Hand-over note after the customer visit

The customer supplies teaching sets to a large machine builder for its apprentice workshops and partner schools. It needs a wheeled robot car, built from a construction kit, with its own touch-screen controller. Learners aged ten and up build it, program it, take it apart and reuse the pieces.

- **Volume and price:** 10,000 cars a year. The price is reopened every year; they will start at no more than €90 ex works, controller and rechargeable supply included.
- **Building:** by hand, with nothing more than a small screwdriver, and apart again without damage.
- **Existing stock it must fit:** 15 mm grid; undercut grooves with a 4.1 mm round core centred 2.4 mm below the face and a 3 mm mouth; 4 mm axles; 2.5 mm round plugs.
- **Connections:** mains adapter with a 3.45 x 1.35 mm plug, USB mini-B lead, and at least six sensors that learners add.
- **Driving:** straight, in curves and turning on the spot. At least 0.2 m/s on a level floor with a full charge. Distance must be counted in steps of 2 mm or finer.
- **Supply:** 8.4 V nominal, to suit the classroom chargers; 1.5 hours at an average of 6 W.
- **Storage:** the finished car stands in a box measuring 230 x 200 x 120 mm inside, leads plugged in. Mass under 1 kg.
- **Rough handling:** someone leans on the controller's top with 50 N. Someone holds a wheel while it is driven, which puts 0.38 N m on it. Neither may break anything.
- **Surroundings:** dry classrooms, tabletops and smooth floors. Toy safety to EN 71, electric toys to EN IEC 62115.

The customer has no fixed views on how it is made or who makes the parts.

---

**What the classroom does to the car**

1. **Three load cases set the sizes.** The car will weigh about 0.8 kg, or 8 N.
   - Driving: even with all the weight on two wheels and a friction of 1, the floor asks only 8 N x 30 mm / 2 = 0.12 N m per wheel.
   - Held wheel: 0.38 N m through the whole drive.
   - Leaning: 50 N plus 8 N, which I take as landing whole on one wheel or on the tail.

**Fitting two drives into a 200 mm box**

2. **Two driven wheels and a trailing castor.** Unequal wheel speeds steer, and opposite speeds turn the car on the spot. A steered axle cannot do that.

3. **The motors lie across the car, one ahead of the wheel axis and one behind.** End to end on one line, each 60 mm motor would push its wheel out by 30 mm, and the car would be 232 mm wide. Staggered, it is 172 mm over the tyres.

4. **The accumulator hangs under the controller.** Placed in line, its 60 mm would stretch the car from 203 to 263 mm, longer than the box. The price is a heavy tail: both centres lie 82.5 mm behind the wheel axis.

**A frame that comes apart again**

5. **Grooved blocks replace a one-piece chassis.** A moulded tub would be stiffer and have fewer pieces, but could not be reused. Nineteen blocks of 30 mm make most of the rails and cross members; two of 15 mm stand out from the rails to carry the fender struts.

6. **Friction holds the joints.** Peg heads are 4.16 mm in the 4.1 mm groove. At their limits the grip runs from 0 to 0.16 mm; if the loosest slip, the limits must narrow. In the cross members the pegs lie in level grooves, so weight bears on the groove's sides and does not hang on friction. The castor's collar is slit, so that it springs on and off its pin by hand. A whole ring, 0.09 mm tight, would need some 200 N. Slit, it only bends open: 0.09 x 2800 x 2.3 / (1.5 x 2.9³) = 16 N at each tip, about 64 N all round, and with a friction of 0.2 it slides at 13 N. The castor that hangs from it weighs 0.07 N.

7. **Two coupling pieces catch the tail.** The support triangle narrows to about 28 mm either side of centre beside the controller's middle, or 19 mm with the castor swung forward, while the controller reaches 45 mm. A push near its edge therefore tips the car. Eyes 3 mm above the floor stop the tip early. They hang 7.5 mm behind the controller's rear edge, because the pieces sit half under the rail ends, on 30 mm connectors. That is for a push on this edge after reversing, when the castor's roller stands 17.5 mm ahead of it. Tilted 7° onto the eyes, the car has its edge 25.8 mm behind the roller and the eyes 24.7 mm: the push gains 50 x 1.1 = 55 N mm, and the car's own 8 N hold with over 600. With the eyes flush with the rail ends the tilt would be 10° and the push would gain 50 x 12 = 600 N mm, as much as the weight can hold. All 58 N on one eye bend its connector with 58 x 7.5 / 21 = 21 N/mm²; acetal yields near 65.

8. **Curved struts are moulded to their bow.** A flat 2.5 mm strut bent to the fender's crown radius of about 93 mm would carry 1.25 / 93 = 1.3 % strain all the time and pull on its rivets. Quarter-turn rivets hold most strut ends.

**Slow enough, strong enough, and counted**

9. **A size 180 motor drives two planetary stages and an open 2:1 gear pair.** Each stage gives 1 + 36/10 = 4.6, so the gearbox gives 21.2. At 8.4 V the wheel turns freely at 79 rpm, which is 0.25 m/s on a 60 mm tyre.

10. **The open pair is needed for counting.** A six-pole magnet gives three pulses per motor turn, or 127 per wheel turn: one every 1.5 mm. With the wheel directly on the gearmotor, a pulse would be 3 mm. The price allows one Hall switch per motor, so direction comes from the command, not the sensor.

11. **Torque is ample.** Stall gives 0.012 N m x 8.4/9 x 21.2 x 2 x 0.8 efficiency = 0.38 N m at the wheel, against 0.12 N m that the floor can ask. A held motor draws 0.45 A, over twice the rating of its 0.2 A resettable fuse, which cuts it off.

12. **Open gears: module 1.5, 10 and 20 teeth.** Their 22.5 mm centre distance is one and a half grid steps. At a 25° pressure angle ten teeth run with twenty without interference; at 20° the pinion would need about 14. A held wheel puts 0.38 N m / 15 mm = 25 N on a tooth, about 10 N/mm² at its root; moist PA6 yields near 45. Bare, the mesh would lie open to a finger through the 15 mm slot between motor and rail. Covers pegged to the motor case close the slot above and below it; 7.5 mm stay open beside the wheel gear. The widest way left to the mesh is at the lower cover's end, under the front beam or the middle member: 9.7 mm high at its mouth and 8.2 mm under the pinion. A learner's finger is about 10 mm thick, so a slim fingertip may still reach the pinion there.

13. **The wheel axles are 4 mm steel.** With all 58 N on one wheel, 23.5 mm from the middle of the rail bearing, bending is 58 x 23.5 / 6.28 = 217 N/mm²; the gear's flat and the 2.5 mm inner pivot see about as much. Drawn free-cutting steel yields near 400, acetal near 65. The axles run directly in bored PA6 blocks, which saves bushes. The faster gearmotor shaft gets a sintered bush.

14. **A collet and hand nut clamp each rim,** so a wheel comes off without tools.

**Power and connections**

15. **Seven AA NiMH cells give 8.4 V; two lithium cells would not suit the chargers.** 8.4 V x 1.5 Ah / 6 W = 2.1 hours. The welded case has a vent for gas and a partition between cells and sockets.

16. **The controller is 90 mm square and 25 mm high.** Thirty-six sockets stand in its top, with eight sensor inputs and four motor outputs. USB, card and mains openings are in the rear wall. A bought processor module avoids developing one for 10,000 a year.

17. **Leads run above the frame.** Each motor has two power and three encoder leads. Two clips hold the front motor's leads; all rise beside the controller into its top. Motor plugs pass above and below the side rails.

**Making**

- Blocks of 15 and 30 mm, bearing blocks, girders, hub nuts, castor roller and plug bodies: PA6, injection moulded, with slides for the grooves. Pegs, spacer blocks, connectors, wedges, struts, rivets, rims, castor fork, gear covers and motor cases: acetal, which slides and springs.
- Plates, controller and accumulator cases: ABS, moulded with draft and nearly even walls. Power button: PC.
- Gears: acetal against PA6, all teeth in one mould half. Output carrier: glass-filled PA6.
- Tyres: pressed natural rubber, stretched 3 % over the rim.
- Wheel axles and output shafts: free-cutting steel bar, turned and milled.
- Plug pins: brass wire, cold formed, then turned at the neck, slit, drilled and tapped.
- Circuit boards: FR4, etched and fitted with bought components.
- Bought: motors, bushes, magnets, cells, display, loudspeaker, connectors, sockets, dowels, retaining rings and screws.

**Assembly and service**

1. Build the gearmotors, controller and accumulator as closed units. Press the castor's two pins into its fork beforehand too, with the roller in place; its whole bores are too tight for hands. Press each drive pinion on while its motor case is empty, so that a mandrel can back the shaft.
2. Join the front beam, front motor and side rails, then the nose.
3. Slide in the middle member with the rear motor; fit gears, axles and retaining rings, then the gear covers.
4. Slide in the accumulator and close the frame with the rear member and castor.
5. Set the controller down 5.2 mm forward of its four pegs and push it back.
6. Plug in the leads, the accumulator's outer plug first, since it has to pass beside a gear cover's foot. Fit the wheels, then lay and lock the struts.

The accumulator charges where it lies, through its own lead. Once it is off the car, four screws open the controller.

**Check against the brief**

- Volume: not shown yet. Moulding and bar work suit it, and no piece is made singly by hand; mould cavities and assembly hours for 10,000 a year must be worked out.
- Box: met, 203 x 172 x about 98 mm including leads, in 230 x 200 x 120 mm.
- Mass: met, about 0.8 kg of the 1 kg allowed, estimated from the parts.
- Stock interfaces and mains jack: met, drawn to the brief's sizes. USB: met, its 11 x 8.9 mm recess takes the plug's 10.6 x 8.5 mm grip. Sensors: met, eight inputs for six.
- Hand building and taking apart undamaged: to be tested, and with them the hold of the castor's slit collar when the car is lifted. Retaining rings, two slotted studs and the plug screws want a screwdriver.
- Curves and turning on the spot: met by the layout. Straight running: not shown; the controller must match both wheels' counts, and the drift be measured. Distance steps: met, 1.5 mm against 2 mm.
- Speed: to be tested; 0.25 m/s is the free speed, before drag and electrical losses. If these take over a fifth, it misses 0.2 m/s and needs a faster motor.
- Supply voltage: met, 8.4 V. Run time: met, 2.1 hours with new cells against 1.5.
- Held wheel: to be tested, after working out the planet gears. 50 N push: to be tested, after working out the controller's top and the castor fork. The members worked above hold; the joints of the coupling pieces, which overhang the rail ends, have yet to be proved under 58 N.
- Toy and electrical safety: to be tested, the ways past the gear covers included. The open end of each lower cover lets a slim fingertip in and needs a wall, which isn't in the model yet.
- Price: not costed; it must be, against €90 ex works, before release. Shared blocks, moulded gears, plain plastic bearings, the single Hall switch and the bought processor module serve it.

Trade-offs I accept:
- The castor carries over a third of the weight, by estimate, which costs grip at the wheels.
- After reversing, the castor stands 10 mm ahead of its pin. A 50 N push on the controller's rear edge, 17.5 mm behind the roller, can then tip the car backward by 7°, until the coupling pieces catch it.
- The 3 mm clearance at the tail rules out door sills, but suits tabletops and smooth floors.
- Seven curved struts need their own moulds and suit few other builds.
- PA6 takes up moisture, so its grooves must be gauged as conditioned.
- The gears and plain bearings are unsealed. Each open pair needs two clip-on covers, at the cost of another mould, and the side of the wheel gear away from its pinion stays bare.

Not accepted, and open until the lower covers have their end walls: a slim fingertip may still reach the pinion from below, past the lower cover's end, with up to 25 N on a tooth.

design.py (build123d, millimetres) builds the pieces and their assembly, and ends with product, the parts list, where each made piece names the folder of its shop programs. Part 1 of 3:

FILE: design.py
"""Construction-kit robot car: two encoder gearmotors, a touch-screen controller and a frame of grooved blocks.

x runs across the car (+x is its left side), -y is forward. The frame is laid out from the lower front edge of
its front beam, which rides RIDE above the floor.
"""

import functools
import math
from collections import defaultdict

from build123d import *


# Building system
GRID = 15
HALF = GRID / 2
EDGE = 0.3  # broken edges of the blocks
GROOVE_D, GROOVE_MOUTH, GROOVE_CENTRE = 4.1, 3, 2.4  # round core, its mouth, depth of its centre
GROOVE_FULL, GROOVE_SHALLOW = GROOVE_CENTRE + GROOVE_D / 2, 3  # for axles and pegs; for pegs only
PEG_D, PEG_NECK, PEG_H = 4.16, 2.9, 2.8  # the head's flanks are tight in the groove
SHANK, SHANK_L = 2.8, 8  # square root of a block's peg
CROSS_L, CROSS_W, CROSS_T = 9.6, 1.4, 0.8  # the cross under its neck lies sunk in the block, and sets its height
PRESS, LIGHT_PRESS = 0.09, 0.05  # interference of plastic seats: large and tough ones; small, ABS or glass-filled ones
BORE_BAND, BUSH_BAND, PEG_BAND = (-0.04, 0.04), (-0.05, 0.05), (-0.02, 0.06)  # limits of what holds by friction, PA6 as conditioned
SLIP = 0.12  # play of a hub that is slid on by hand
SHUT_OFF = 4  # lean of the faces at which two mould halves meet
AXLE_D, AXLE_BORE, AXLE_FLAT = 4, 4.2, 1.3  # flat: from the axis
WEDGE_THIN = {30: 3.6, 15: 3, 7.5: 4.3}  # thin end, by angle
PLATE_T, DECK_T = 4, 5
GIRDER_WALL, GIRDER_FOOT, GIRDER_HEAD = 2, 4.2, 2.5

# Frame
RAIL_X = 3.5 * GRID
AXLE_Y = 3.5 * GRID
MIDDLE_Y, REAR_Y = 6.5 * GRID, 11.5 * GRID  # cross members
OUTRIGGER_X, OUTRIGGER_Y = 4.5 * GRID, 7.5 * GRID
SKID_X, SKID_Y = 57, 12 * GRID  # half under the rail's end, so that the eyes hang behind the controller
SKID_BODY, SKID_DROP, SKID_REACH, SKID_CHEEK, SKID_EYE = 7.5, 8.5, 7.5, 2.5, 3.5

# Struts and their rivets
STRUT_W, STRUT_T, STRUT_WEB, STRUT_RIM = 8, 2.5, 1.3, 1.2
HOLE_W, HOLE_L, CROSS_HOLE_L = 4.3, 6.4, 5.6
RUN_ON = 8  # straight length of a strut's line beyond its end holes
SEAT = 4  # and within them, where it lies on its wedge
RIVET_HEAD, RIVET_HEAD_T, RIVET_SHANK = 7.4, 1, 3.9
WING_W, WING_H, WING_T = 7.8, 7.2, 2
BAR_L, BAR_W, BAR_T = 5.3, 3.2, 1.6
BAR_RAMP, RIVET_NIP, DETENT_W = 0.3, 0.08, 1.1  # the bar rides up and nips the struts; two lugs click into the keyed hole
ARCH_X, BUMPER_X = 2.5 * GRID, 51.4
FENDER_BOW = [(17.5, 30.6), (30.5, 37), (44.5, 40.7), (60, 42), (75.5, 40.7), (89.5, 37), (102.5, 30.6)]  # y, z of its underside
ROOF_BOW = [(16.5, 32.6), (28.6, 40.2), (42, 47), (55.5, 52.4), (70.5, 56.6), (85, 59), (101, 60.3), (115, 60.5), (130, 60), (145, 58.5), (160, 55.7)]
BUMPER_BOW = [(-37, 7.8), (-20, 9.3), (0, 9.8), (20, 9.3), (37, 7.8)]  # across, ahead of the beam
CLIP_W, CLIP_T, CLIP_R = 6, 1.1, 3.6

# Wheels and their open gears
TYRE_R, TYRE_W, CROWN_R, LUGS = 30, 20, 27.7, 14
BED_R, BEAD_R = 14.2, 13.8  # the rim stretches the tyre by 3 %
RIDE = TYRE_R - HALF
TRACK = 152
FLANGE_R, RIM_W, HUB_TOP = 15.6, 18, 4.2
BED_W, TYRE_KEY_W, TYRE_KEY_R = 14.6, 2, 15.1  # two keys across the rim's bed drive the tyre
HUB_THREAD, HUB_PITCH = 10, 1.5
COLLET_Z = (-0.5, -6.5, -13)  # root, end of the thread, tip
COLLET_R, JAW_L = (4, 3.2), 2.8  # cone, and the straight jaws beyond it
NUT_R, NUT_Z = 11.5, (-14.5, -1.5)
AXLE_X, AXLE_L, AXLE_CHAMFER = 18.5, 60, 0.4
GEAR_M, PINION_TEETH, GEAR_TEETH = 1.5, 10, 20
GEAR_X, GEAR_W, PINION_HUB_L = 2 * GRID, 7, 4
COVER_L, COVER_T, COVER_RISE, COVER_PEG = 43.4, 2, 2.2, -4  # it rises from the motor case to clear the wheel gear
PIVOT_D, PIVOT_BORE, PIVOT_L, PIVOT_CHAMFER = 2.5, 2.7, GEAR_X + 0.1 - AXLE_X, 0.2  # the axle's round inner end passes the gear's flat
CIRCLIP_BORE, CIRCLIP_GROOVE, CIRCLIP_D, CIRCLIP_T = 3.2, 0.7, 7, 0.6  # retaining ring DIN 6799 3.2
CIRCLIP_Z = PIVOT_L + 1.2
GEAR_HUB_L = RAIL_X - HALF - AXLE_X - CIRCLIP_Z - CIRCLIP_GROOVE - 0.2
AXLE_FLATS = [(PIVOT_L, RAIL_X - HALF - AXLE_X), (TRACK / 2 + COLLET_Z[2] - AXLE_X, AXLE_L)]  # for the gear and for the rim
MESH = GEAR_M * (PINION_TEETH + GEAR_TEETH) / 2
PRESSURE_ANGLE = 25  # pinions of 10 teeth need no undercut
TRAIL, ROLLER_R, ROLLER_W, FORK_CHEEK, FORK_TOP = 10, 7.5, 8, 2.5, 6.5  # castor
FORK_PLAY = 0.2
FORK_DROP = RIDE - ROLLER_R - FORK_PLAY
FORK_GAP = ROLLER_W + 0.6

# Gearmotor, along z from the case's shaft end at z = 0
CASE, CASE_L, CASE_WALL, CASE_GROOVE_L = 30, 60, 2, 40
CASE_ROOM = CASE - 2 * CASE_WALL
RIB_W, RIB_IN, RIB_END = 6.2, 10.9, -41.2  # the wall swells behind each groove
CORE_DRAFT = 0.6
LATCH_X, LATCH_W, LATCH_T, LATCH_Z, LATCH_H = 3.2, 4.4, 0.9, -54.6, 1.4
BUSH_OD, BUSH_L, BUSH_Z = 8, 8, -5.5
BOSS_R, BOSS_H, LIP_R = 5.5, BUSH_Z + BUSH_L + 0.9, 3.1  # the bush reaches out toward the pinion, and stops on a lip
PLANET_M, SUN_TEETH, PLANET_TEETH, RING_TEETH, PLANET_W = 0.5, 10, 13, 36, 3  # two planetary stages
STAGE = 1 + RING_TEETH / SUN_TEETH
ORBIT = PLANET_M * (SUN_TEETH + PLANET_TEETH) / 2
PLANET_ANGLES = [360 * k / (SUN_TEETH + RING_TEETH) for k in (0, 15, 31)]  # where sun and ring both mesh
PLANET_PIN, PLANET_PLAY, PLANET_ADDENDUM, CARRIER_R = 2, 0.2, 0.95, 8
PLANET_SEAT = 0.4  # bosses keep the carriers' discs clear of the gears' gates
CARRIER_Z, CARRIER_T = -8.7, 3  # output carrier
SUN_CARRIER_Z, SUN_CARRIER_T = -13.5, 1.5
RING_FLOOR_Z, RING_TOP_Z, RING_R = -16.9, -9, 10.6
OUTPUT_D, OUTPUT_L, OUTPUT_FLAT_Z, OUTPUT_CHAMFER = 3.97, 14, BOSS_H + 0.2, 0.3
SPIGOT_D, SPIGOT_L = 2, 4.2  # the sun carrier runs on the output shaft's inner end
CAN_D, CAN_FLATS, CAN_L, CAN_Z, CAN_BOSS, ROTOR_D, TAB_X = 20.4, 15.4, 32, -18.9, 6.1, 2, 7  # size 180 motor
ROTOR_FLAT, SUN_Z = 0.6, RING_FLOOR_Z + 0.2
ENCODER_W, ENCODER_T, ENCODER_Z, ENCODER_HOLE, TAB_HOLE = 25, 1, -53, 3, 1.4
MAGNET_D, MAGNET_T, MAGNET_Z = 10, 2.5, -57.6
CAP_W, CAP_T = CASE_ROOM - 0.24, 1.6
MOTOR_SOCKETS = [(-9.5, 10.7), (-9.5, -10.7)]  # their plugs pass above and below the rail
CAP_POSTS = (21, 11)  # pitches of the four posts behind the encoder board
ENCODER_PLUG, ENCODER_PLUG_Y, ENCODER_PITCH = (7.8, 4.4, 14), 8, 2
ENCODER_POLES = {"+9V": -ENCODER_PITCH, "PULSE": 0, "GND": ENCODER_PITCH}  # x on the encoder board, of pad and lead alike

# Plugs and sockets, 2.5 mm
SOCKET_BORE, SOCKET_D, SOCKET_L, SOCKET_FLANGE, SOCKET_FLANGE_T = 2.5, 3.5, 7, 4.3, 0.4
SOCKET_FLOOR, SOCKET_PIN_D, SOCKET_PIN_L = 0.4, 1.2, 2.4  # closed, with a pin that is soldered
SOCKET_SEAT, SOCKET_WAY, SOCKET_HOLE = SOCKET_D - LIGHT_PRESS, SOCKET_FLANGE + 0.4, SOCKET_PIN_D + 0.2  # pressed in a case; free in a cover; in a board
PLUG_W, PLUG_H, PLUG_CROSS_Z, PLUG_SCREW_Z = 6, 13, 3.5, 8.3
PIN_D, PIN_L, PIN_HEAD_D, PIN_HEAD_L, PIN_WIRE_D, PIN_WIRE_L = 2.56, 6.5, 4.2, 10.5, 2.2, 4
PIN_NECK_D, PIN_NECK = 2.4, (2 - PIN_L, 0)  # only the tip bears in the socket, on two long legs
PIN_SLIT, PIN_SLIT_L, PIN_SCREW, PIN_SCREW_L, PIN_SCREW_PITCH = 0.5, PIN_L - 0.3, 2, 3, 0.4
LEAD_SQUEEZED = 0.8  # the lead, with its strands folded back over it, between the screw and the far wall
PIGGYBACK = PLUG_W / 2 + 1.1  # a plug in another's cross hole stands off, so that its tip bears

# Controller, from the middle of its underside
BOX, BOX_H, BOX_WALL, SEAM, FIELD = 90, 25, 2, 15, 22.5  # field: the lower top, where the sockets are
BOX_Y, BOX_Z = 9 * GRID, 2 * GRID
BOX_DRAFT = 1
SOFFIT = FIELD - BOX_WALL
GRIP_W, GRIP_DEPTH, GRIP_RIBS, GRIP_X, GRIP_Y = 9, 0.7, 4, 30, 31.5  # ribbed recesses in the cover's front and sides
SIDE_VENT, SIDE_VENT_AT = (6, 2.6), (-30, 4)
BOX_FOOT = 2.5 * GRID
BOX_ENTRY = 5.2  # it is set down this far forward of its pegs, and pushed back
KEYHOLE, KEYHOLE_LEAD = 4.6, 0.8
BOX_GROOVE_L = 10
SOCKET_ROWS = [16 - HALF * k for k in range(8)]
SOCKET_COLUMNS = (30, 37.5)
OUTLETS = [(-22.5, SOCKET_ROWS[-1]), (22.5, SOCKET_ROWS[-1])]
INLETS = [(24, 35), (31.5, 35)]
BOX_SOCKETS = [(side * x, y) for side in (-1, 1) for y in SOCKET_ROWS for x in SOCKET_COLUMNS] + OUTLETS + INLETS
WINDOW, WINDOW_Y = (38.5, 51), 5
DISPLAY, DISPLAY_Y, DISPLAY_Z = (42.7, 60.3, 3.6), 2.5, BOX_H - BOX_WALL - 0.1
TRAY_T, TRAY_RIM, TRAY_PIN = 1.2, 1, 2  # the display lies on a tray, which stands on the socket board
TRAY_PINS = [(13.5, 18.3), (-13.5, -20.5)]
TRAY_FEET = [(side * x, y) for side in (-1, 1) for x, y in (*TRAY_PINS, (6, 30.3))]
BUTTON_Y, BUTTON_D, BUTTON_FLANGE, BUTTON_SKIRT, BUTTON_PLAY = -36.5, 7, 9, 2.6, 0.4
HEADER_AT, HEADER, HEADER_PITCH = (-23, 38), (20.3, 8.9, 9), 2.54
EYE_AT = (0, 38)  # infrared window
JACK_AT, JACK, JACK_PLUG, JACK_PIN = (-8, 37.8), (5, 9.4, 5), 3.45, 1.3  # for a mains adapter
BOX_SCREWS, SCREW_HOLE, SCREW_L, SCREW_SEAT = [(-13, -37), (13, -37), (-37.5, 29), (37.5, 29)], 2.5, 9.5, 2.4
IO_BOARD, IO_T, IO_Z = 84, 1.6, 13.9
CPU_BOARD, CPU_T, CPU_Z = (40.5, -31, 42.4), 1, 3.3  # its side, front and rear edges
CPU_POSTS, POST_HOLE = [(-33.75, -25.25), (33.75, -25.25), (-28, 22), (28, 22)], 2.2  # clear of the sockets above
SLEEVE_D, SLEEVE_L = 4, 9.5  # on the posts, between the two boards
USB_HOST_X, USB_DEVICE_X, CARD_X, CARD_Y = -22, -5, 13, 33.6  # ports in the rear wall
CARD_SLIT, CARD_Z = (11.5, 1.4), 0.95  # its middle above the board
SPEAKER, SPEAKER_Z = (15, 3, 11), 13.3
SWITCH_H, STEM_D = 7, 3.5
LINK_AT, LINK_COLUMNS, LINK_SOCKET_H, LINK_PIN = (-7, 13.5), 8, 7.1, 0.64  # the two boards plug into each other
DISPLAY_LEAD_AT, SPEAKER_PLUG_AT, SPEAKER_PLUG, SPEAKER_PITCH = (0, 24), (8.6, -32), (6.3, 4, 2.9), 1  # where the inner leads end
WIRE_D = 1.2

# Accumulator, from the middle of its underside
PACK, PACK_H, PACK_WALL, PACK_CORNER = 60, 30, 1.3, 1.5
PACK_Y = 9 * GRID
PACK_WIDE, PACK_STEP = 61.5, GRID + 0.3  # above its spacers it widens for four cells abreast
CELL_D, CELL_L, CELL_Y = 14.5, 50.5, 2.8  # seven AA cells, at the largest size of IEC HR6
CELL_PITCH = CELL_D + 0.1
PARTITION_Y, PARTITION_T, PARTITION_NOTCHES = -23.7, 1, (-20.3, CELL_PITCH)  # between cells and sockets, with x of the two leads
PACK_VENT, PACK_VENT_AT = 1.5, (20, -26.5)  # in the floor, ahead of the partition: gas from the cells leaves the welded case
PACK_SOCKETS = [(-24, 25.8), (-16.5, 25.8)]  # their plugs draw out between the rear motor and the controller
NOSE_W, NOSE_L, NOSE_H, NOSE_WALL = 16, 4, 6.6, 2.5  # the sockets stand forward of the case
NOSE_X = (PACK_SOCKETS[0][0] + PACK_SOCKETS[1][0]) / 2
PACK_PEGS = (-1.5 * GRID, 1.5 * GRID)  # it hangs between the rails at both ends
PACK_GROOVE_L = PACK / 2 - PACK_PEGS[1] + 2.5

UP = (Align.CENTER, Align.CENTER, Align.MIN)
DOWN = (Align.CENTER, Align.CENTER, Align.MAX)
X, Y, Z = Vector(1, 0, 0), Vector(0, 1, 0), Vector(0, 0, 1)


def seat(origin, z=Z, x=X):
    """The place whose z and x axes point these ways."""
    return Location(Plane(origin, x_dir=x, z_dir=z))


def tapered_bar(width, z, height):
    """A long bar along y that stands on z and narrows upward."""
    with BuildPart() as bar:
        with BuildSketch(Plane.XZ):
            with Locations((0, z)):
                Trapezoid(width, height, 90 - SHUT_OFF, align=(Align.CENTER, Align.MIN))
        extrude(amount=BOX, both=True)
    return bar.part


# ---------------------------------------------------------------- grooves and pegs


def groove(length, depth=GROOVE_SHALLOW):
    """The room of an undercut groove along x, below a face at z = 0."""
    with BuildPart() as room:
        with BuildSketch(Plane.YZ):
            with Locations((0, -GROOVE_CENTRE)):
                Circle(GROOVE_D / 2)
            Rectangle(GROOVE_MOUTH, GROOVE_CENTRE, align=(Align.CENTER, Align.MAX))
            if depth < GROOVE_FULL:
                Rectangle(2 * GROOVE_D, 2 * depth, mode=Mode.INTERSECT)
        extrude(amount=length / 2, both=True)
    return room.part


def peg_outline():
    """Neck and head of a peg that stands on y = 0."""
    with BuildSketch() as outline:
        with Locations((0, GROOVE_CENTRE)):
            Circle(PEG_D / 2)
        Rectangle(PEG_NECK, GROOVE_CENTRE, align=(Align.CENTER, Align.MIN))
        Rectangle(2 * PEG_D, 2 * PEG_H, mode=Mode.INTERSECT)
    return outline.sketch


@functools.cache
def peg():
    """A square peg on z = 0: it slides into a groove either way."""
    with BuildPart() as head:
        for plane, mode in ((Plane.YZ, Mode.ADD), (Plane.XZ, Mode.INTERSECT)):
            with BuildSketch(plane):
                add(peg_outline())
            extrude(amount=PEG_D, both=True, mode=mode)
    return head.part


def block_grooves(length, ways=(X, Y, -X, -Y)):
    return [seat(way * HALF + Z * length / 2, way, Z) * groove(length, GROOVE_FULL) for way in ways]


def end_groove(depth=GROOVE_FULL):
    return seat((0, 0, 0), -Z) * groove(GRID, depth)


# ---------------------------------------------------------------- frame pieces


def peg_cross(play=0, turn=0):
    """The cross below z = 0, with its arms along x and y unless it is turned."""
    with BuildPart() as cross:
        for angle in (turn, turn + 90):
            Box(CROSS_L + play, CROSS_W + play, CROSS_T, rotation=(0, 0, angle), align=DOWN)
    return cross.part


def cross_seat(length):
    return Pos(0, 0, length) * peg_cross(SLIP, 45)


def make_block(length):
    """Grooves in four sides and across the foot; the head takes a peg."""
    with BuildPart() as block:
        Box(GRID, GRID, length, align=UP)
        chamfer(block.edges(), EDGE)
        add([*block_grooves(length), end_groove(), cross_seat(length)], mode=Mode.SUBTRACT)
        with Locations((0, 0, length)):
            Box(SHANK, SHANK, length - 6.5, align=DOWN, mode=Mode.SUBTRACT)
    return block.part


def make_block_30():
    return make_block(2 * GRID)


def make_block_15():
    return make_block(GRID)


def make_block_peg():
    """Head and shank stand cornerwise to the cross, which stops the shank as it is pressed in."""
    side = SHANK + PRESS
    with BuildPart() as pin:
        Box(side, side, SHANK_L, rotation=(0, 0, 45), align=DOWN)
        chamfer(pin.faces().sort_by(Axis.Z)[0].edges(), 0.5)
        for angle in (45, -45):
            with BuildSketch(Plane.XZ.rotated((0, 0, angle))):  # barbs, into whose notches the block's wall settles
                with Locations(*[(side / 2, -SHANK_L * k / 4) for k in (2, 3)]):
                    Polygon((0, 0), (0, 1), (-0.25, 0), align=None)
                mirror(about=Plane.YZ)
            extrude(amount=SHANK, both=True, mode=Mode.SUBTRACT)
        add([peg_cross(), Rot(0, 0, 45) * peg()])
    return pin.part


def bearing_pockets():
    """Coring round the sleeve, from both faces."""
    with BuildPart() as pockets:
        for way in (X, -X):
            with BuildSketch(Plane(way * HALF + Z * HALF, x_dir=Y * way.X, z_dir=way)):
                Rectangle(12, 12)
                Circle(3.6, mode=Mode.SUBTRACT)
                with Locations((0, -4)):
                    Rectangle(6.6, 6, mode=Mode.SUBTRACT)
            extrude(amount=-3.9)
        with Locations((0, 0, HALF + 3.6)):
            Box(GRID, 3, 2.4, align=UP)
    return pockets.part


def make_bearing_block(bore=AXLE_BORE):
    with BuildPart() as block:
        Box(GRID, GRID, GRID, align=UP)
        chamfer(block.edges(), EDGE)
        add([*block_grooves(GRID, (Y, -Y)), end_groove(), bearing_pockets()], mode=Mode.SUBTRACT)
        with Locations(seat((0, 0, HALF), X, Y)):
            Cylinder(bore / 2, GRID, mode=Mode.SUBTRACT)
        chamfer([e for e in block.edges().filter_by(GeomType.CIRCLE) if abs(e.radius - bore / 2) < 0.01], EDGE)
        with Locations((0, 0, GRID)):
            add(peg())
    return block.part


def make_pivot_block():
    return make_bearing_block(PIVOT_BORE)


def spacer_grooves():
    sides = [seat(way * HALF + Z * HALF / 2, way, Y) for way in (X, -X)]
    return [place * groove(GRID, GROOVE_FULL) for place in (seat((0, 0, 0), -Z, Y), *sides)]


def make_spacer_block():
    """Half a grid step high, with three grooves along y and a peg."""
    with BuildPart() as block:
        Box(GRID, GRID, HALF, align=UP)
        chamfer(block.edges(), EDGE)
        add(spacer_grooves(), mode=Mode.SUBTRACT)
        with Locations((0, 0, HALF)):
            add(peg())
    return block.part


def girder_slots(length, way):
    """One slot to each grid step, in the wall on that side."""
    heights = [8.4] if length == GRID else [9, length - 7.5]
    with BuildPart() as slots:
        with Locations(*[seat(way * HALF + Z * z, way, Z) for z in heights]):
            Box(5.5 if length == GRID else 7.5, GROOVE_MOUTH, GIRDER_WALL, align=DOWN)
    return slots.part


def make_girder(length):
    """Angle girder: walls toward +x and +y between a grooved foot and a head with a peg."""
    with BuildPart() as girder:
        Box(GRID, GRID, length, align=UP)
        chamfer(girder.edges(), EDGE)
        with Locations((-GIRDER_WALL, -GIRDER_WALL, GIRDER_FOOT)):
            Box(GRID, GRID, length - GIRDER_FOOT - GIRDER_HEAD, align=UP, mode=Mode.SUBTRACT)
        add([girder_slots(length, X), girder_slots(length, Y), end_groove(GROOVE_SHALLOW)], mode=Mode.SUBTRACT)
        with Locations((0, 0, length)):
            add(peg())
    return girder.part


def make_girder_30():
    return make_girder(2 * GRID)


def make_girder_15():
    return make_girder(GRID)


def wedge_face(angle, along=0):
    """A place on a wedge's sloping face, measured uphill from its groove."""
    apex = WEDGE_THIN[angle] / 2 / math.sin(math.radians(angle / 2)) + HALF
    return Pos(0, -apex, 0) * Rot(angle, 0, 0) * Pos(0, apex + along, 0)


def wedge_groove(angle):
    return wedge_face(angle) * groove(GRID, GROOVE_FULL if angle == 30 else GROOVE_SHALLOW + 0.6)


def make_wedge(angle):
    """Angle block: a peg under it, a groove along x in its sloping face, thick toward +y."""
    low, high = (wedge_face(angle, along).position for along in (-HALF, HALF))
    with BuildPart() as wedge:
        with BuildSketch(Plane.YZ):
            Polygon((-HALF, 0), (HALF, 0), (high.Y, high.Z), (low.Y, low.Z), align=None)
        extrude(amount=HALF, both=True)
        chamfer(wedge.edges(), EDGE)
        add(wedge_groove(angle), mode=Mode.SUBTRACT)
        if angle == 30:  # the thick end is cored
            with BuildSketch():
                with Locations((0, 3.9)):
                    Rectangle(11, 2.6)
            extrude(amount=6.5, taper=2, mode=Mode.SUBTRACT)
        add(Rot(180, 0, 0) * peg())
    return wedge.part


def make_wedge_30():
    return make_wedge(30)


def make_wedge_15():
    return make_wedge(15)


def make_wedge_7():
    return make_wedge(7.5)


def make_connector(length):
    """Two peg heads back to back, along x: it joins groove to groove."""
    with BuildPart() as strip:
        with BuildSketch(Plane.YZ):
            add(peg_outline())
            add(peg_outline(), rotation=180)
        extrude(amount=length / 2 - EDGE, both=True)
        with BuildSketch():  # lead-in at both ends
            lead = Rectangle(length - 2 * EDGE, PEG_D + 0.4)
            chamfer(lead.vertices(), 0.7)
        extrude(amount=PEG_D, both=True, mode=Mode.INTERSECT)
    return strip.part


def make_connector_15():
    return make_connector(GRID)


def make_connector_30():
    return make_connector(2 * GRID)


def make_connector_45():
    return make_connector(3 * GRID)


def side_plate_groove():
    return seat((1.5, 0, 0), -Z) * groove(2 * GRID)


def side_plate_coring():
    with BuildPart() as coring:
        with BuildSketch():
            with Locations((0, -4.7), (0, 4.7)):
                Rectangle(2 * GRID - 3, 2.6)
        extrude(amount=2.4, taper=2)
    return coring.part


def make_side_plate():
    """Smooth outside; the groove in its back is open toward +x."""
    with BuildPart() as plate:
        with BuildSketch():
            Rectangle(2 * GRID, GRID)
        extrude(amount=PLATE_T, taper=1)
        chamfer(plate.faces().sort_by(Axis.Z)[-1].edges(), 0.6)
        add([side_plate_groove(), side_plate_coring()], mode=Mode.SUBTRACT)
    return plate.part


def deck_plate_groove():
    return Pos(5, 0, DECK_T) * groove(GRID)


def make_deck_plate():
    with BuildPart() as plate:
        with BuildSketch():
            Rectangle(GRID, 2 * GRID)
        extrude(amount=DECK_T, taper=1)
        chamfer(plate.faces().sort_by(Axis.Z)[-1].edges(), EDGE)
        add(deck_plate_groove(), mode=Mode.SUBTRACT)
        with BuildSketch():  # coring
            with Locations((0, -11.7), (0, 11.7)):
                Rectangle(11, 3)
        extrude(amount=3, taper=2, mode=Mode.SUBTRACT)
        with Locations(*[seat((0, y, 0), -Z) for y in (-HALF, HALF)]):
            add(peg())
    return plate.part


def cheek_gap(width, top):
    """The drafted room between two cheeks, open downward."""
    with BuildPart() as gap:
        with BuildSketch(Plane.XZ):
            Polygon((-width / 2 - 0.3, top - 20), (width / 2 + 0.3, top - 20), (width / 2, top), (-width / 2, top), align=None)
        extrude(amount=2 * GRID, both=True)
    return gap.part


def skid_gap():
    with BuildPart() as gap:
        add(cheek_gap(GRID - 2 * SKID_CHEEK, -SKID_BODY))
        with BuildSketch(Plane.XY.offset(-SKID_BODY)):  # coring beside the groove
            with Locations((0, -4.4), (0, 4.4)):
                Rectangle(9, 2.2)
        extrude(amount=5.2, taper=2)
    return gap.part


def make_coupling():
    """Coupling piece: eyes in front, pins behind; the car carries it turned about. Its eyes hang 3 above the floor."""
    with BuildPart() as piece:
        with BuildSketch(Plane.YZ):
            Polygon((-SKID_REACH, -SKID_DROP - 1.6), (SKID_REACH, -SKID_DROP - 1.6), (SKID_REACH, -SKID_BODY), (6.8, 0), (-6.8, 0), (-SKID_REACH, -SKID_BODY), align=None)
            with Locations((-SKID_REACH, -SKID_DROP)):
                Circle(SKID_EYE)
                Circle(AXLE_BORE / 2, mode=Mode.SUBTRACT)
            with Locations((SKID_REACH, -SKID_DROP)):
                Circle(2.6)
        extrude(amount=HALF, both=True)
        with Locations(seat((0, SKID_REACH, -SKID_DROP), X, Y)):
            Cylinder(AXLE_D / 2, GRID + 6)
        add([skid_gap(), groove(GRID, GROOVE_FULL)], mode=Mode.SUBTRACT)
    return piece.part


def make_cable_clip():
    """A leaf that curls over the leads from a pegged foot, with a flared lip toward +x."""
    back, top, outer = -2.6, 4.6, CLIP_R + CLIP_T
    with BuildPart() as clip:
        with BuildSketch(Plane.XZ):
            with Locations((back + CLIP_R, top)):
                Circle(outer)
                Circle(CLIP_R, mode=Mode.SUBTRACT)
                Rectangle(3 * outer, outer, align=(Align.CENTER, Align.MAX), mode=Mode.SUBTRACT)
            Polygon((back - CLIP_T, 0), (2.6, 0), (2.6, CLIP_T), (back, CLIP_T), (back, top), (back - CLIP_T, top), align=None)
            lip = back + 2 * CLIP_R
            Polygon((lip, 3.4), (lip + 4.6, 0.5), (lip + 5.2, 1.4), (lip + CLIP_T, 4), (lip + CLIP_T, top), (lip, top), align=None)
        extrude(amount=CLIP_W / 2, both=True)
        add(Rot(180, 0, 0) * peg())
    return clip.part


# ---------------------------------------------------------------- struts and rivets


class Bow:
    """The line that a strut takes in the plane x = 0, from one seat to another; distances count from the first."""

    def __init__(self, start, through, end):
        (a, ta), (b, tb) = start, end
        points = [a + ta * SEAT, *(Vector(0, y, z) for y, z in through), b - tb * SEAT]
        middle = Edge.make_spline(points, [ta, tb]) if through else Edge.make_line(*points)
        self.line = Wire([Edge.make_line(a - ta * RUN_ON, points[0]), middle, Edge.make_line(points[-1], b + tb * RUN_ON)])
        self.length = self.line.length - 2 * RUN_ON

    def place(self, distance, lift=0, x=0):
        """z is square to the line there, x lies across the car."""
        u = (distance + RUN_ON) / self.line.length
        normal = X.cross(self.line.tangent_at(u))
        return seat(self.line.position_at(u) + normal * lift + X * x, normal)


def on_wedge(place, angle, lift=0):
    """Point and rearward direction of a strut that lies on the wedge in that place."""
    face = Plane(place * wedge_face(angle) * Pos(0, 0, lift))
    return Vector(0, face.origin.Y, face.origin.Z), face.y_dir * math.copysign(1, face.y_dir.Y)


def nose_wedge(x):
    return Pos(x, HALF, GRID)


def fender_wedge(side):
    return Pos(side * OUTRIGGER_X, OUTRIGGER_Y, GRID) * Rot(0, 0, 180)


def post_wedge(side):
    return Pos(side * RAIL_X, REAR_Y, 3 * GRID) * Rot(0, 0, 180)


FENDER = Bow(on_wedge(nose_wedge(0), 30), FENDER_BOW, on_wedge(fender_wedge(1), 30))
ROOF = Bow(on_wedge(nose_wedge(0), 30, STRUT_T), ROOF_BOW, on_wedge(post_wedge(1), 7.5, STRUT_T))
BUMPER = Bow(on_wedge(Pos(0, -BUMPER_X, 0), 15), BUMPER_BOW, on_wedge(Pos(0, BUMPER_X, 0) * Rot(0, 0, 180), 15))
ROOF_STEP = ROOF.length / 12  # from hole to hole


class Strut:
    """A strut on a bow: from one distance to another, drifting across the car, with its underside at lift."""

    def __init__(self, bow, first, last, holes, drift=0, lift=0):
        self.bow, self.first, self.last, self.holes, self.lift = bow, first, last, holes, lift
        self.skew = math.atan2(drift, last - first)
        self.length = math.hypot(drift, last - first)
        self.origin = bow.place(first, lift).position

    def point(self, along, across=0, height=STRUT_T / 2):
        sin, cos = math.sin(self.skew), math.cos(self.skew)
        place = self.bow.place(self.first + along * cos - across * sin, self.lift + height, along * sin + across * cos)
        return place.position - self.origin

    def plan(self, along, across=0):
        return tuple(self.point(along, across))[:2]

    def side_view(self, height):
        """y and z of the layer at that height, past both ends."""
        span = self.last - self.first + 2 * (RUN_ON - 1)
        spots = (self.bow.place(self.first - RUN_ON + 1 + span * k / 40, self.lift + height).position - self.origin for k in range(41))
        return [(p.Y, p.Z) for p in spots]

    def layer(self, low, high):
        under, over = self.side_view(low), self.side_view(high)
        with BuildPart() as layer:
            with BuildSketch(Plane.YZ):
                with BuildLine():
                    for row in (under, over):
                        Spline(*row) if self.bow.line.edges().filter_by(GeomType.BSPLINE) else Line(row[0], row[-1])
                    Line(under[0], over[0])
                    Line(under[-1], over[-1])
                make_face()
            extrude(amount=2 * GRID, both=True)
        return layer.part


def make_strut(strut, cross_holes=False):
    """Evenly spaced keyed holes, and a sunk web between each two."""
    half, pitch, length = STRUT_W / 2, strut.length / (strut.holes - 1), strut.length
    with BuildPart() as webs:
        with BuildSketch():
            for k in range(strut.holes - 1):
                a, b, w = k * pitch + 4.4, (k + 1) * pitch - 4.4, half - STRUT_RIM
                Polygon(strut.plan(a, w), strut.plan(b, w), strut.plan(b, -w), strut.plan(a, -w), align=None)
        extrude(amount=length, both=True)
        add(strut.layer((STRUT_T - STRUT_WEB) / 2, (STRUT_T + STRUT_WEB) / 2), mode=Mode.SUBTRACT)
    with BuildPart() as piece:
        with BuildSketch():
            with BuildLine():
                for w in (half, -half):
                    edge = [strut.plan(length * k / 8, w) for k in range(9)]
                    Spline(*edge) if strut.skew else Line(edge[0], edge[-1])
                for end, past in ((0, -half - 0.4), (length, half + 0.4)):
                    ThreePointArc(strut.plan(end, half), strut.plan(end + past), strut.plan(end, -half))
            make_face()
            for k in range(strut.holes):
                way = Vector(strut.plan(k * pitch + HOLE_L / 2)) - Vector(strut.plan(k * pitch - HOLE_L / 2))
                with Locations(strut.plan(k * pitch)):
                    if cross_holes and k in (0, strut.holes - 1):
                        SlotOverall(CROSS_HOLE_L, HOLE_W, mode=Mode.SUBTRACT)
                    else:
                        SlotOverall(way.length, HOLE_W, rotation=math.degrees(math.atan2(way.Y, way.X)), mode=Mode.SUBTRACT)
        extrude(amount=length, both=True)
        add(strut.layer(0, STRUT_T), mode=Mode.INTERSECT)
        add(webs.part, mode=Mode.SUBTRACT)
    return piece.part


def flat_strut(length):
    return Strut(Bow((Vector(0, 0, 0), Y), [], (Y * length, Y)), 0, length, length // GRID + 1)


def fender_strut(side):
    return Strut(FENDER, 0, FENDER.length, 9, side * (OUTRIGGER_X - RAIL_X))


def arch_strut(side):
    return Strut(ROOF, 0, 8 * ROOF_STEP, 9, side * (RAIL_X - ARCH_X) * 8 / 12)


def roof_strut(side):
    return Strut(ROOF, 6 * ROOF_STEP, ROOF.length, 7, side * (RAIL_X - ARCH_X) / 2, -STRUT_T)


def bumper_strut():
    return Strut(BUMPER, 0, BUMPER.length, 8)


def make_fender_strut(side):
    return make_strut(fender_strut(side))


def make_arch_strut(side):
    return make_strut(arch_strut(side))


def make_roof_strut(side):
    return make_strut(roof_strut(side))


def make_bumper_strut():
    return make_strut(bumper_strut())


def make_cross_strut(length):
    return make_strut(flat_strut(length), cross_holes=True)


def make_rivet(layers, in_groove, wing=True):
    """Quarter-turn rivet, as locked, hanging from z = 0: its foot catches in a groove along x, or its bar under the last strut."""
    grip = layers * STRUT_T - (0 if in_groove else RIVET_NIP)
    with BuildPart() as rivet:
        Cylinder((RIVET_HEAD if wing else 5.6) / 2, RIVET_HEAD_T, align=UP)
        Cylinder(RIVET_SHANK / 2, grip if in_groove else grip + BAR_RAMP, align=DOWN)
        if wing:
            with BuildSketch(Plane.XZ):
                with Locations((0, RIVET_HEAD_T / 2)):
                    blade = Trapezoid(WING_W, WING_H, 87, align=(Align.CENTER, Align.MIN))
                fillet(blade.vertices(), 1.2)
            extrude(amount=WING_T / 2, both=True)
        else:
            with Locations((0, 0, RIVET_HEAD_T)):
                Box(RIVET_HEAD, 1, 0.8, align=DOWN, mode=Mode.SUBTRACT)
        add(Pos(0, 0, -grip) * (rivet_foot() if in_groove else rivet_bar()))
    return rivet.part


def rivet_foot():
    """A round peg below z = 0, whose neck turns in the groove's mouth; two flats let its head in."""
    with BuildPart() as foot:
        with BuildSketch(Plane.XZ):
            add(peg_outline(), rotation=180)
            split(bisect_by=Plane.YZ)
        revolve(axis=Axis.Z)
        Box(PEG_NECK - 0.1, 2 * PEG_D, 2 * PEG_H, mode=Mode.INTERSECT)
    return foot.part


def rivet_bar():
    """A ramped bar below z = 0. The lugs above it fill the keyed hole's width, and must spread it to turn back."""
    with BuildPart() as bar:
        with BuildSketch(Plane.YZ):
            land, side = DETENT_W / 2, BAR_W / 2 + 0.1
            Polygon((-side, -BAR_T), (side, -BAR_T), (side, -BAR_RAMP), (land, 0), (-land, 0), (-side, -BAR_RAMP), align=None)
        extrude(amount=BAR_L, both=True)
        with BuildSketch():
            SlotOverall(BAR_L, BAR_W)
        extrude(amount=-BAR_T, mode=Mode.INTERSECT)
        Box(HOLE_W, DETENT_W, STRUT_T - EDGE, align=UP)
    return bar.part


def make_groove_rivet(layers):
    return make_rivet(layers, True)


def make_strut_rivet(layers):
    return make_rivet(layers, False)


def make_strut_stud():
    return make_rivet(1, True, wing=False)


# ---------------------------------------------------------------- gears, wheels and castor


def teeth(module, count, addendum=1, dedendum=1.2, backlash=0.1, phase=0):
    """Involute outline with a tooth at the angle phase; heights and backlash in modules."""
    pitch_r, alpha = module * count / 2, math.radians(PRESSURE_ANGLE)
    base, tip, root = pitch_r * math.cos(alpha), pitch_r + addendum * module, pitch_r - dedendum * module
    foot = max(base, root)

    def spot(k, side, r):
        roll = math.acos(min(base / r, 1))
        half = (math.pi / 2 - backlash) / count + math.tan(alpha) - alpha - math.tan(roll) + roll
        angle = math.radians(phase) + 2 * math.pi * k / count + side * half
        return r * math.cos(angle), r * math.sin(angle)

    with BuildSketch() as outline:
        with BuildLine():
            for k in range(count):
                for side in (-1, 1):
                    ThreePointArc(spot(k, side, foot), spot(k, side, (foot + tip) / 2), spot(k, side, tip))
                    if foot > root:
                        Line(spot(k, side, root), spot(k, side, foot))
                Line(spot(k, -1, tip), spot(k, 1, tip))
                Line(spot(k, 1, root), spot(k + 1, -1, root))
        make_face()
    return outline.sketch


def d_section(diameter, fit, flat=AXLE_FLAT, flats=1):
    """The bore for a shaft with a flat toward +y, or two; fit is its play, or its interference if negative."""
    with BuildSketch() as section:
        Circle((diameter + fit) / 2)
        with PolarLocations(flat + fit / 2, flats, 90):
            Rectangle(diameter, diameter, align=(Align.MIN, Align.CENTER), mode=Mode.SUBTRACT)
    return section.sketch


def shaft_flat(start, end, flat=AXLE_FLAT):
    """What is cut away for a flat toward +y."""
    with BuildPart() as cut:
        with Locations((0, flat, start)):
            Box(2 * AXLE_D, AXLE_D, end - start, align=(Align.CENTER, Align.MIN, Align.MIN))
    return cut.part


def make_wheel_gear():
    """With the retaining ring and the axle's shoulder, its hub fills the room between the two bearings, and so holds the axle endways."""
    face = GEAR_HUB_L - GEAR_W
    with BuildPart() as gear:
        with BuildSketch(Plane.XY.offset(face - 0.3)):
            add(teeth(GEAR_M, GEAR_TEETH, phase=180 / GEAR_TEETH))
        extrude(amount=GEAR_W)
        with BuildSketch(Plane.XZ):  # web between rim and hub
            Polygon((4, face - 0.3), (11.2, face - 0.3), (11, face + 2), (4.2, face + 2), align=None)
            Polygon((4.2, face + 4.4), (11, face + 4.4), (11.2, GEAR_HUB_L), (4, GEAR_HUB_L), align=None)
        revolve(axis=Axis.Z, mode=Mode.SUBTRACT)
        with BuildSketch(Plane.XZ):
            Polygon((0, 0), (3.9, 0), (4.2, face + 2), (4.2, face + 4.4), (4, GEAR_HUB_L), (0, GEAR_HUB_L), align=None)
        revolve(axis=Axis.Z)
        extrude(d_section(AXLE_D, SLIP), amount=GEAR_HUB_L, mode=Mode.SUBTRACT)
    return gear.part


def make_drive_pinion():
    with BuildPart() as pinion:
        with BuildSketch(Plane.XY.offset(PINION_HUB_L)):
            add(teeth(GEAR_M, PINION_TEETH))
        extrude(amount=GEAR_W - 0.5)
        Cone(3.6, 3.8, PINION_HUB_L, align=UP)
        extrude(d_section(OUTPUT_D, -PRESS), amount=GRID, mode=Mode.SUBTRACT)
    return pinion.part


def make_gear_cover():
    """Stands on the motor case at z = 0, and roofs the mesh beyond the case's end at x = 0; a skirt runs along the rail."""
    low, high, skirt = COVER_RISE, COVER_RISE + COVER_T, GRID + EDGE
    with BuildPart() as cover:
        with BuildSketch(Plane.XZ):
            Polygon((0.5, low), (skirt, low), (skirt, -2.1), (skirt + 1.5, -2.1), (skirt + 1.5, high), (0.5, high), align=None)
        extrude(amount=COVER_L / 2, both=True)
        with BuildSketch(Plane.XZ):  # foot
            Polygon((-8, 0), (0, 0), (2, low), (2, high), (0.5, high), (-1.5, COVER_T), (-8, COVER_T), align=None)
        extrude(amount=6, both=True)
        add(Pos(COVER_PEG, 0, 0) * Rot(180, 0, 0) * peg())
    return cover.part


def shaft_profile(diameter, length, chamfer_size, pivot_d, pivot_l):
    """Radius and height of a shaft that stands on z = 0, with a pivot below it."""
    r, p, c = diameter / 2, pivot_d / 2, PIVOT_CHAMFER
    return [(0, -pivot_l), (p - c, -pivot_l), (p, c - pivot_l), (p, 0), (r - c, 0), (r, c), (r, length - chamfer_size), (r - chamfer_size, length), (0, length)]


def make_axle():
    """Steel, round in both bearings, with flats for the gear and the rim; the ring's groove lies out of the torque's way."""
    with BuildPart() as axle:
        with BuildSketch(Plane.XZ):
            with Locations((0, PIVOT_L)):
                Polygon(*shaft_profile(AXLE_D, AXLE_L - PIVOT_L, AXLE_CHAMFER, PIVOT_D, PIVOT_L), align=None)
        revolve(axis=Axis.Z)
        with BuildSketch(Plane.XY.offset(CIRCLIP_Z)):
            Circle(AXLE_D)
            Circle(CIRCLIP_BORE / 2, mode=Mode.SUBTRACT)
        extrude(amount=CIRCLIP_GROOVE, mode=Mode.SUBTRACT)
        add([shaft_flat(*span) for span in AXLE_FLATS], mode=Mode.SUBTRACT)
    return axle.part


def make_retaining_ring():
    """Open toward +y."""
    with BuildPart() as ring:
        with BuildSketch():
            Circle(CIRCLIP_D / 2)
            Circle(CIRCLIP_BORE / 2, mode=Mode.SUBTRACT)
            Rectangle(2.7, CIRCLIP_D, align=(Align.CENTER, Align.MIN), mode=Mode.SUBTRACT)
        extrude(amount=CIRCLIP_T)
    return ring.part


def tyre_room():
    """The hollow of the tyre, with the hole for the rim."""
    with BuildPart() as room:
        with BuildSketch(Plane.XZ):
            with BuildLine():
                ThreePointArc((24.5, -5), (25.2, 0), (24.5, 5))
                for s in (1, -1):
                    ThreePointArc((24.5, 5 * s), (21, 7.3 * s), (16.5, 5.4 * s))
                    Polyline((16.5, 5.4 * s), (BEAD_R, 5 * s), (BEAD_R, BED_W / 2 * s), (FLANGE_R, 7.7 * s), (FLANGE_R, TYRE_W * s), (0, TYRE_W * s))
                Line((0, TYRE_W), (0, -TYRE_W))
            make_face()
        revolve(axis=Axis.Z)
        Box(2 * TYRE_KEY_R + 0.2, TYRE_KEY_W + 0.1, RIM_W)
    return room.part


def tyre_lug(side):
    """A curved lug that stands along x, from the middle of the tread down over the shoulder on that side."""
    half = TYRE_W / 2
    with BuildPart() as lug:
        with BuildSketch(Plane.YZ):
            with BuildLine():
                ThreePointArc((7.6, 0.6 * side), (3.9, 4.8 * side), (2.5, half * side))
                ThreePointArc((-2.5, half * side), (-0.3, 3.6 * side), (5, -1.2 * side))
                Line((2.5, half * side), (-2.5, half * side))
                Line((5, -1.2 * side), (7.6, 0.6 * side))
            make_face()
        extrude(amount=TYRE_R + 1)
        with BuildSketch(Plane.XZ):
            tread = [(TYRE_R, -3), (TYRE_R, 4.5), (TYRE_R - 0.6, half - 1.3), (TYRE_R - 1.6, half - 0.4), (25.2, half - 0.4), (24, half - 1.6), (24, -3)]
            Polygon(*[(-r, z * side) for r, z in tread], align=None)
        revolve(axis=Axis.Z, mode=Mode.INTERSECT)
    return lug.part


def make_tyre():
    """Two staggered rows of lugs that meet in a chevron."""
    half = TYRE_W / 2
    with BuildPart() as tyre:
        with BuildSketch(Plane.XZ):
            with BuildLine():
                ThreePointArc((26.5, -7.4), (CROWN_R, 0), (26.5, 7.4))
                for s in (1, -1):
                    ThreePointArc((26.5, 7.4 * s), (25.7, 8.6 * s), (24.1, 9.4 * s))
                    ThreePointArc((24.1, 9.4 * s), (20.5, half * s), (FLANGE_R - 0.5, 8.5 * s))
                Line((FLANGE_R - 0.5, 8.5), (FLANGE_R - 0.5, -8.5))
            make_face()
            with Locations((BEAD_R - 0.5, 0)):
                Rectangle(2, 2 * 8, align=(Align.MIN, Align.CENTER))
        revolve(axis=Axis.Z)
        for side, start in ((1, 0), (-1, 180 / LUGS)):
            lug = tyre_lug(side)
            add([Rot(0, 0, start + 360 * k / LUGS) * lug for k in range(LUGS)])
        add(tyre_room(), mode=Mode.SUBTRACT)
    return tyre.part


def make_rim():
    """Dished rim about its mid-plane, outside toward +z; its slit, threaded collet points inward."""
    half = RIM_W / 2
    root, thread_end, tip = COLLET_Z
    with BuildPart() as rim:
        with BuildSketch(Plane.XZ):
            outside = [(0, HUB_TOP), (3.3, HUB_TOP), (3.9, 1.5), (10.4, 1.5), (11.7, 2.8), (12.3, half - 1), (13.2, half), (FLANGE_R - 0.6, half), (FLANGE_R - 0.1, half - 0.5)]
            bed_line = [(FLANGE_R - 0.1, 7.7), (BED_R, BED_W / 2), (BED_R, -BED_W / 2), (FLANGE_R - 0.1, -7.7), (FLANGE_R - 0.1, -half)]
            inside = [(12.6, -half), (12.3, root), (HUB_THREAD / 2, root), (HUB_THREAD / 2, thread_end), (COLLET_R[0], thread_end),
                      (COLLET_R[1], tip + JAW_L), (COLLET_R[1], tip + EDGE), (COLLET_R[1] - EDGE, tip), (0, tip)]
            Polygon(*outside, *bed_line, *inside, align=None)
        revolve(axis=Axis.Z)
        with PolarLocations(TYRE_KEY_R - 0.7, 2):
            Box(1.4, TYRE_KEY_W, BED_W + 1)
        for start, fit in ((tip, -PRESS), (tip + JAW_L, SLIP)):  # the jaws as the nut squeezes them; the flat drives all along
            with BuildSketch(Plane.XY.offset(start)):
                add(d_section(AXLE_D, fit))
            extrude(amount=HUB_TOP - start, mode=Mode.SUBTRACT)
        with Locations((0, 0, tip)):
            Box(HUB_THREAD, 1.2, thread_end - tip - 0.3, align=UP, mode=Mode.SUBTRACT)
    return rim.part


def make_hub_nut():
    """Hand nut, in the rim's coordinates: its thread draws its throat over the collet's jaws, which it squeezes onto the axle."""
    (back, front), (_, thread_end, tip) = NUT_Z, COLLET_Z
    grip, throat = back + 6.5, COLLET_R[1] - PRESS / 2
    with BuildPart() as nut:
        with BuildSketch(Plane.XZ):
            bore = [(HUB_THREAD / 2, front), (HUB_THREAD / 2, thread_end - 0.5), (COLLET_R[0], thread_end - 0.5), (throat, tip + JAW_L - 0.1), (throat, back)]
            outside = [(NUT_R, back), (NUT_R - 0.2, grip), (NUT_R - 2, grip), (NUT_R - 2.2, back + 2), (7, back + 2), (6.7, front)]
            Polygon(*bore, *outside, align=None)
        revolve(axis=Axis.Z)
        with PolarLocations(NUT_R + 1.4, 12):
            with Locations((0, 0, back)):
                Cone(2, 2.3, grip - back, align=UP, mode=Mode.SUBTRACT)
    return nut.part


def fork_gap():
    return cheek_gap(FORK_GAP, -FORK_TOP)


def make_castor_fork():
    """Hangs from its pivot at z = 0 and trails toward +y."""
    with BuildPart() as fork:
        with BuildSketch(Plane.YZ):
            Polygon((-4.5, -FORK_TOP), (TRAIL - 3, -FORK_DROP - 2.9), (TRAIL + 4.2, -FORK_DROP), (TRAIL + 2, -4), (-4.2, -4), align=None)
            with Locations((TRAIL, -FORK_DROP)):
                Circle(4.2)
                Circle((AXLE_D - PRESS) / 2, mode=Mode.SUBTRACT)
        extrude(amount=FORK_GAP / 2 + FORK_CHEEK, both=True)
        add(fork_gap(), mode=Mode.SUBTRACT)
        Cone(4, 3.8, 4, align=DOWN)
        Cylinder((AXLE_D - PRESS) / 2, FORK_TOP, align=DOWN, mode=Mode.SUBTRACT)
    return fork.part


def make_castor_roller():
    half = ROLLER_W / 2
    with BuildPart() as roller:
        with BuildSketch(Plane.XZ):
            with BuildLine():
                ThreePointArc((ROLLER_R - 0.8, -half + 0.3), (ROLLER_R, 0), (ROLLER_R - 0.8, half - 0.3))
                for s in (1, -1):
                    Polyline((ROLLER_R - 0.8, (half - 0.3) * s), (5.5, (half - 0.3) * s), (5.3, s), (3.8, s), (3.6, half * s), (2.4, half * s), (AXLE_BORE / 2, (half - 0.3) * s))
                Line((AXLE_BORE / 2, half - 0.3), (AXLE_BORE / 2, 0.3 - half))
            make_face()
        revolve(axis=Axis.Z)
    return roller.part


def make_collar():
    with BuildPart() as collar:
        Cone(3.9, 3.8, 4, align=UP)
        Cylinder((AXLE_D - PRESS) / 2, 4, align=UP, mode=Mode.SUBTRACT)
        chamfer(collar.edges().filter_by(GeomType.CIRCLE), EDGE)
        Box(GRID, 1.2, GRID, align=(Align.MIN, Align.CENTER, Align.CENTER), mode=Mode.SUBTRACT)  # slit, so that it springs on and off by hand
    return collar.part


def make_dowel(length):
    with BuildPart() as pin:
        Cylinder(AXLE_D / 2, length, align=UP)
        chamfer(pin.edges().filter_by(GeomType.CIRCLE), 0.4)
    return pin.part


# ---------------------------------------------------------------- gearmotor


def case_groove_places():
    """Two grooves in top and bottom, one in each side, all open at the shaft end."""
    spots = [(way * CASE / 2 + X * x, way) for way in (Y, -Y) for x in (-HALF, HALF)] + [(way * CASE / 2, way) for way in (X, -X)]
    return [seat(spot - Z * CASE_GROOVE_L / 2, way, Z) for spot, way in spots]


def case_grooves():
    return [place * groove(CASE_GROOVE_L, PEG_H + 0.1) for place in case_groove_places()]


def case_room():
    """: the swellings centre the ring gear; it stops on four ribs, and the encoder board on six."""
    board = ENCODER_Z + ENCODER_T
    with BuildPart() as room:
        with BuildSketch(Plane.XY.offset(-CASE_L)):
            Rectangle(CASE_ROOM, CASE_ROOM)
        extrude(amount=CASE_L - CASE_WALL, taper=CORE_DRAFT)
        for z, end, width, inner in ((RIB_END, 0, RIB_W, RIB_IN), (board, RIB_END, 1.2, RIB_IN + 0.2)):
            with BuildSketch(Plane.XY.offset(z)):
                for place in case_groove_places():
                    way, spot = Plane(place).z_dir, place.position
                    with Locations(Location((spot.X, spot.Y), 90 * abs(way.X))):
                        Rectangle(width, CASE - 2 * inner)
            extrude(amount=end - z, taper=-CORE_DRAFT, mode=Mode.SUBTRACT)
        with BuildSketch(Plane.XY.offset(RING_TOP_Z)):
            with PolarLocations(RING_R + 2, 4):
                Rectangle(6, 1.2)
        extrude(amount=-RING_TOP_Z, taper=-CORE_DRAFT, mode=Mode.SUBTRACT)
        with Locations((0, 0, -CASE_WALL)):
            Cone(BOSS_R - 0.2, BOSS_R, -BUSH_Z - CASE_WALL, align=DOWN, mode=Mode.SUBTRACT)
        with Locations((0, 0, BUSH_Z)):
            Cylinder((BUSH_OD - PRESS) / 2, BUSH_L, align=UP)
    return room.part


def make_motor_case():
    with BuildPart() as case:
        Box(CASE, CASE, CASE_L, align=DOWN)
        chamfer(case.edges(), EDGE)
        Cone(BOSS_R, BOSS_R - 0.1, BOSS_H, align=UP)
        add([case_room(), *case_grooves()], mode=Mode.SUBTRACT)
        Cylinder(LIP_R, BOSS_H, align=UP, mode=Mode.SUBTRACT)
        with Locations(*[(x, 0, LATCH_Z - 0.1) for x in (-LATCH_X, LATCH_X)]):  # windows for the cap's latches
            Box(LATCH_W + 0.5, CASE, LATCH_H + 0.6, align=UP, mode=Mode.SUBTRACT)
    return case.part


def latch_widths():
    inner = CAP_T - CASE_L
    return [Pos(x, 0, 0) * tapered_bar(LATCH_W + 0.5, inner, ENCODER_Z - inner) for x in (-LATCH_X, LATCH_X)]

def make_motor_cap():
    """Closes the case round the sockets and holds the encoder board on the ribs; in the case's coordinates."""
    inner, half = -CASE_L + CAP_T, CAP_W / 2
    with BuildPart() as cap:
        with Locations((0, 0, -CASE_L)):
            Box(2 * half, 2 * half, CAP_T, align=UP)
        with BuildSketch(Plane.XY.offset(inner)):
            with GridLocations(*CAP_POSTS, 2, 2):
                Circle(1.2)
        extrude(amount=ENCODER_Z - inner, taper=1)
        with BuildSketch(Plane.YZ):
            barb = [(half, LATCH_Z), (half + 0.45, LATCH_Z), (half + 0.45, LATCH_Z + 0.3), (half - 0.1, LATCH_Z + LATCH_H)]
            Polygon((half - LATCH_T, inner), (half, inner), *barb, (half - LATCH_T + 0.1, LATCH_Z + LATCH_H), align=None)
            mirror(about=Plane.YZ)
        latches = extrude(amount=half, both=True, mode=Mode.PRIVATE)
        add([latch for width in latch_widths() for latch in (latches & width).solids()])
        with BuildSketch(Plane.XY.offset(-CASE_L)):  # notches, open to the case's wall
            for x, y in MOTOR_SOCKETS:
                SlotCenterPoint((x, math.copysign(half, y)), (x, y), SOCKET_WAY)
        extrude(amount=CAP_T, mode=Mode.SUBTRACT)
        with Locations((0, ENCODER_PLUG_Y, -CASE_L)):
            Box(ENCODER_PLUG[0] + 0.6, ENCODER_PLUG[1] + 0.6, CAP_T, align=UP, mode=Mode.SUBTRACT)
    return cap.part


def make_ring_gear():
    """Ring of both stages and mount of the motor, keyed between the case's ribs; in the case's coordinates."""
    with BuildPart() as ring:
        with BuildSketch(Plane.XZ):
            Polygon((0, CAN_Z - 3), (RING_R - 0.1, CAN_Z - 3), (RING_R, RING_FLOOR_Z), (RING_R - 0.14, RING_TOP_Z), (0, RING_TOP_Z), align=None)
        revolve(axis=Axis.Z)
        with Locations((0, 0, CAN_Z)):
            Box(GRID - RIB_W - 0.6, CASE_ROOM - 1.2, RING_FLOOR_Z - CAN_Z, align=UP)
            Box(CASE, CAN_FLATS - PRESS, 3, align=DOWN, mode=Mode.SUBTRACT)
            Cylinder(CAN_BOSS / 2 + 0.05, RING_FLOOR_Z - CAN_Z, align=UP, mode=Mode.SUBTRACT)
        with BuildSketch(Plane.XY.offset(RING_FLOOR_Z)):
            add(teeth(PLANET_M, RING_TEETH, addendum=1.15, dedendum=0.8, backlash=-0.1))
        extrude(amount=RING_TOP_Z - RING_FLOOR_Z, mode=Mode.SUBTRACT)
    return ring.part


def make_planet():
    with BuildPart() as planet:
        with BuildSketch():
            add(teeth(PLANET_M, PLANET_TEETH, PLANET_ADDENDUM))
            Circle((PLANET_PIN + PLANET_PLAY) / 2, mode=Mode.SUBTRACT)
        extrude(amount=PLANET_W)
    return planet.part


def make_motor_pinion():
    with BuildPart() as pinion:
        with BuildSketch():
            add(teeth(PLANET_M, SUN_TEETH, PLANET_ADDENDUM))
            add(d_section(ROTOR_D, -LIGHT_PRESS, ROTOR_FLAT), mode=Mode.SUBTRACT)
        extrude(amount=PLANET_W)
    return pinion.part


def planet_spots():
    return [Rot(0, 0, angle) * Pos(ORBIT, 0, 0) for angle in PLANET_ANGLES]


def carrier_disc(thickness):
    """A disc whose three bosses stand on z = 0, with a planet pin below each."""
    with BuildPart() as carrier:
        with Locations(*planet_spots()):
            Cylinder(PLANET_PIN / 2, PLANET_W + 0.1, align=DOWN)
        chamfer(carrier.edges().filter_by(GeomType.CIRCLE).group_by(Axis.Z)[0], 0.2)
        with Locations(*planet_spots()):
            Cylinder(PLANET_PIN / 2 + 0.45, PLANET_SEAT, align=UP)
        with Locations((0, 0, thickness)):
            Cylinder(CARRIER_R, thickness - PLANET_SEAT, align=DOWN)
    return carrier.part


def make_sun_carrier():
    """Carries the first planets, drives the second with its sun, and runs on the output shaft's spigot."""
    with BuildPart() as carrier:
        add(carrier_disc(SUN_CARRIER_T))
        with BuildSketch(Plane.XY.offset(SUN_CARRIER_T)):
            add(teeth(PLANET_M, SUN_TEETH, PLANET_ADDENDUM))
        extrude(amount=PLANET_W + 0.1)
        Cylinder((SPIGOT_D + PLANET_PLAY) / 2, 2 * PLANET_W, align=UP, mode=Mode.SUBTRACT)
    return carrier.part


def make_output_carrier():
    with BuildPart() as carrier:
        add(carrier_disc(CARRIER_T))
        Cylinder(3, PLANET_SEAT, align=UP)
        extrude(d_section(OUTPUT_D, -LIGHT_PRESS, flats=2), amount=CARRIER_T, mode=Mode.SUBTRACT)
    return carrier.part


def make_output_shaft():
    """Steel, with a spigot, two flats for the carrier and one for the pinion; in the case's coordinates."""
    with BuildPart() as shaft:
        with BuildSketch(Plane.XZ):
            with Locations((0, CARRIER_Z)):
                Polygon(*shaft_profile(OUTPUT_D, OUTPUT_L - CARRIER_Z, OUTPUT_CHAMFER, SPIGOT_D, SPIGOT_L), align=None)
        revolve(axis=Axis.Z)
        short = shaft_flat(CARRIER_Z, CARRIER_Z + CARRIER_T)
        add([short, Rot(0, 0, 180) * short, shaft_flat(OUTPUT_FLAT_Z, OUTPUT_L)], mode=Mode.SUBTRACT)
    return shaft.part


def make_motor_can():
    with BuildPart() as can:
        with BuildSketch(Plane.XY.offset(CAN_Z)):
            Circle(CAN_D / 2)
            Rectangle(CAN_D, CAN_FLATS, mode=Mode.INTERSECT)
        extrude(amount=-CAN_L)
        chamfer(can.faces().sort_by(Axis.Z)[-1].edges(), 0.4)
        with Locations((0, 0, ENCODER_Z + ENCODER_T)):
            Cylinder(CAN_BOSS / 2, CAN_Z + 1.6 - ENCODER_Z - ENCODER_T, align=UP)
        with Locations((-TAB_X, 0, CAN_Z - CAN_L), (TAB_X, 0, CAN_Z - CAN_L)):  # terminals
            Cylinder(0.6, 3.6, align=DOWN)
        Cylinder(ROTOR_D / 2 + 0.03, CASE_L, align=DOWN, mode=Mode.SUBTRACT)
    return can.part
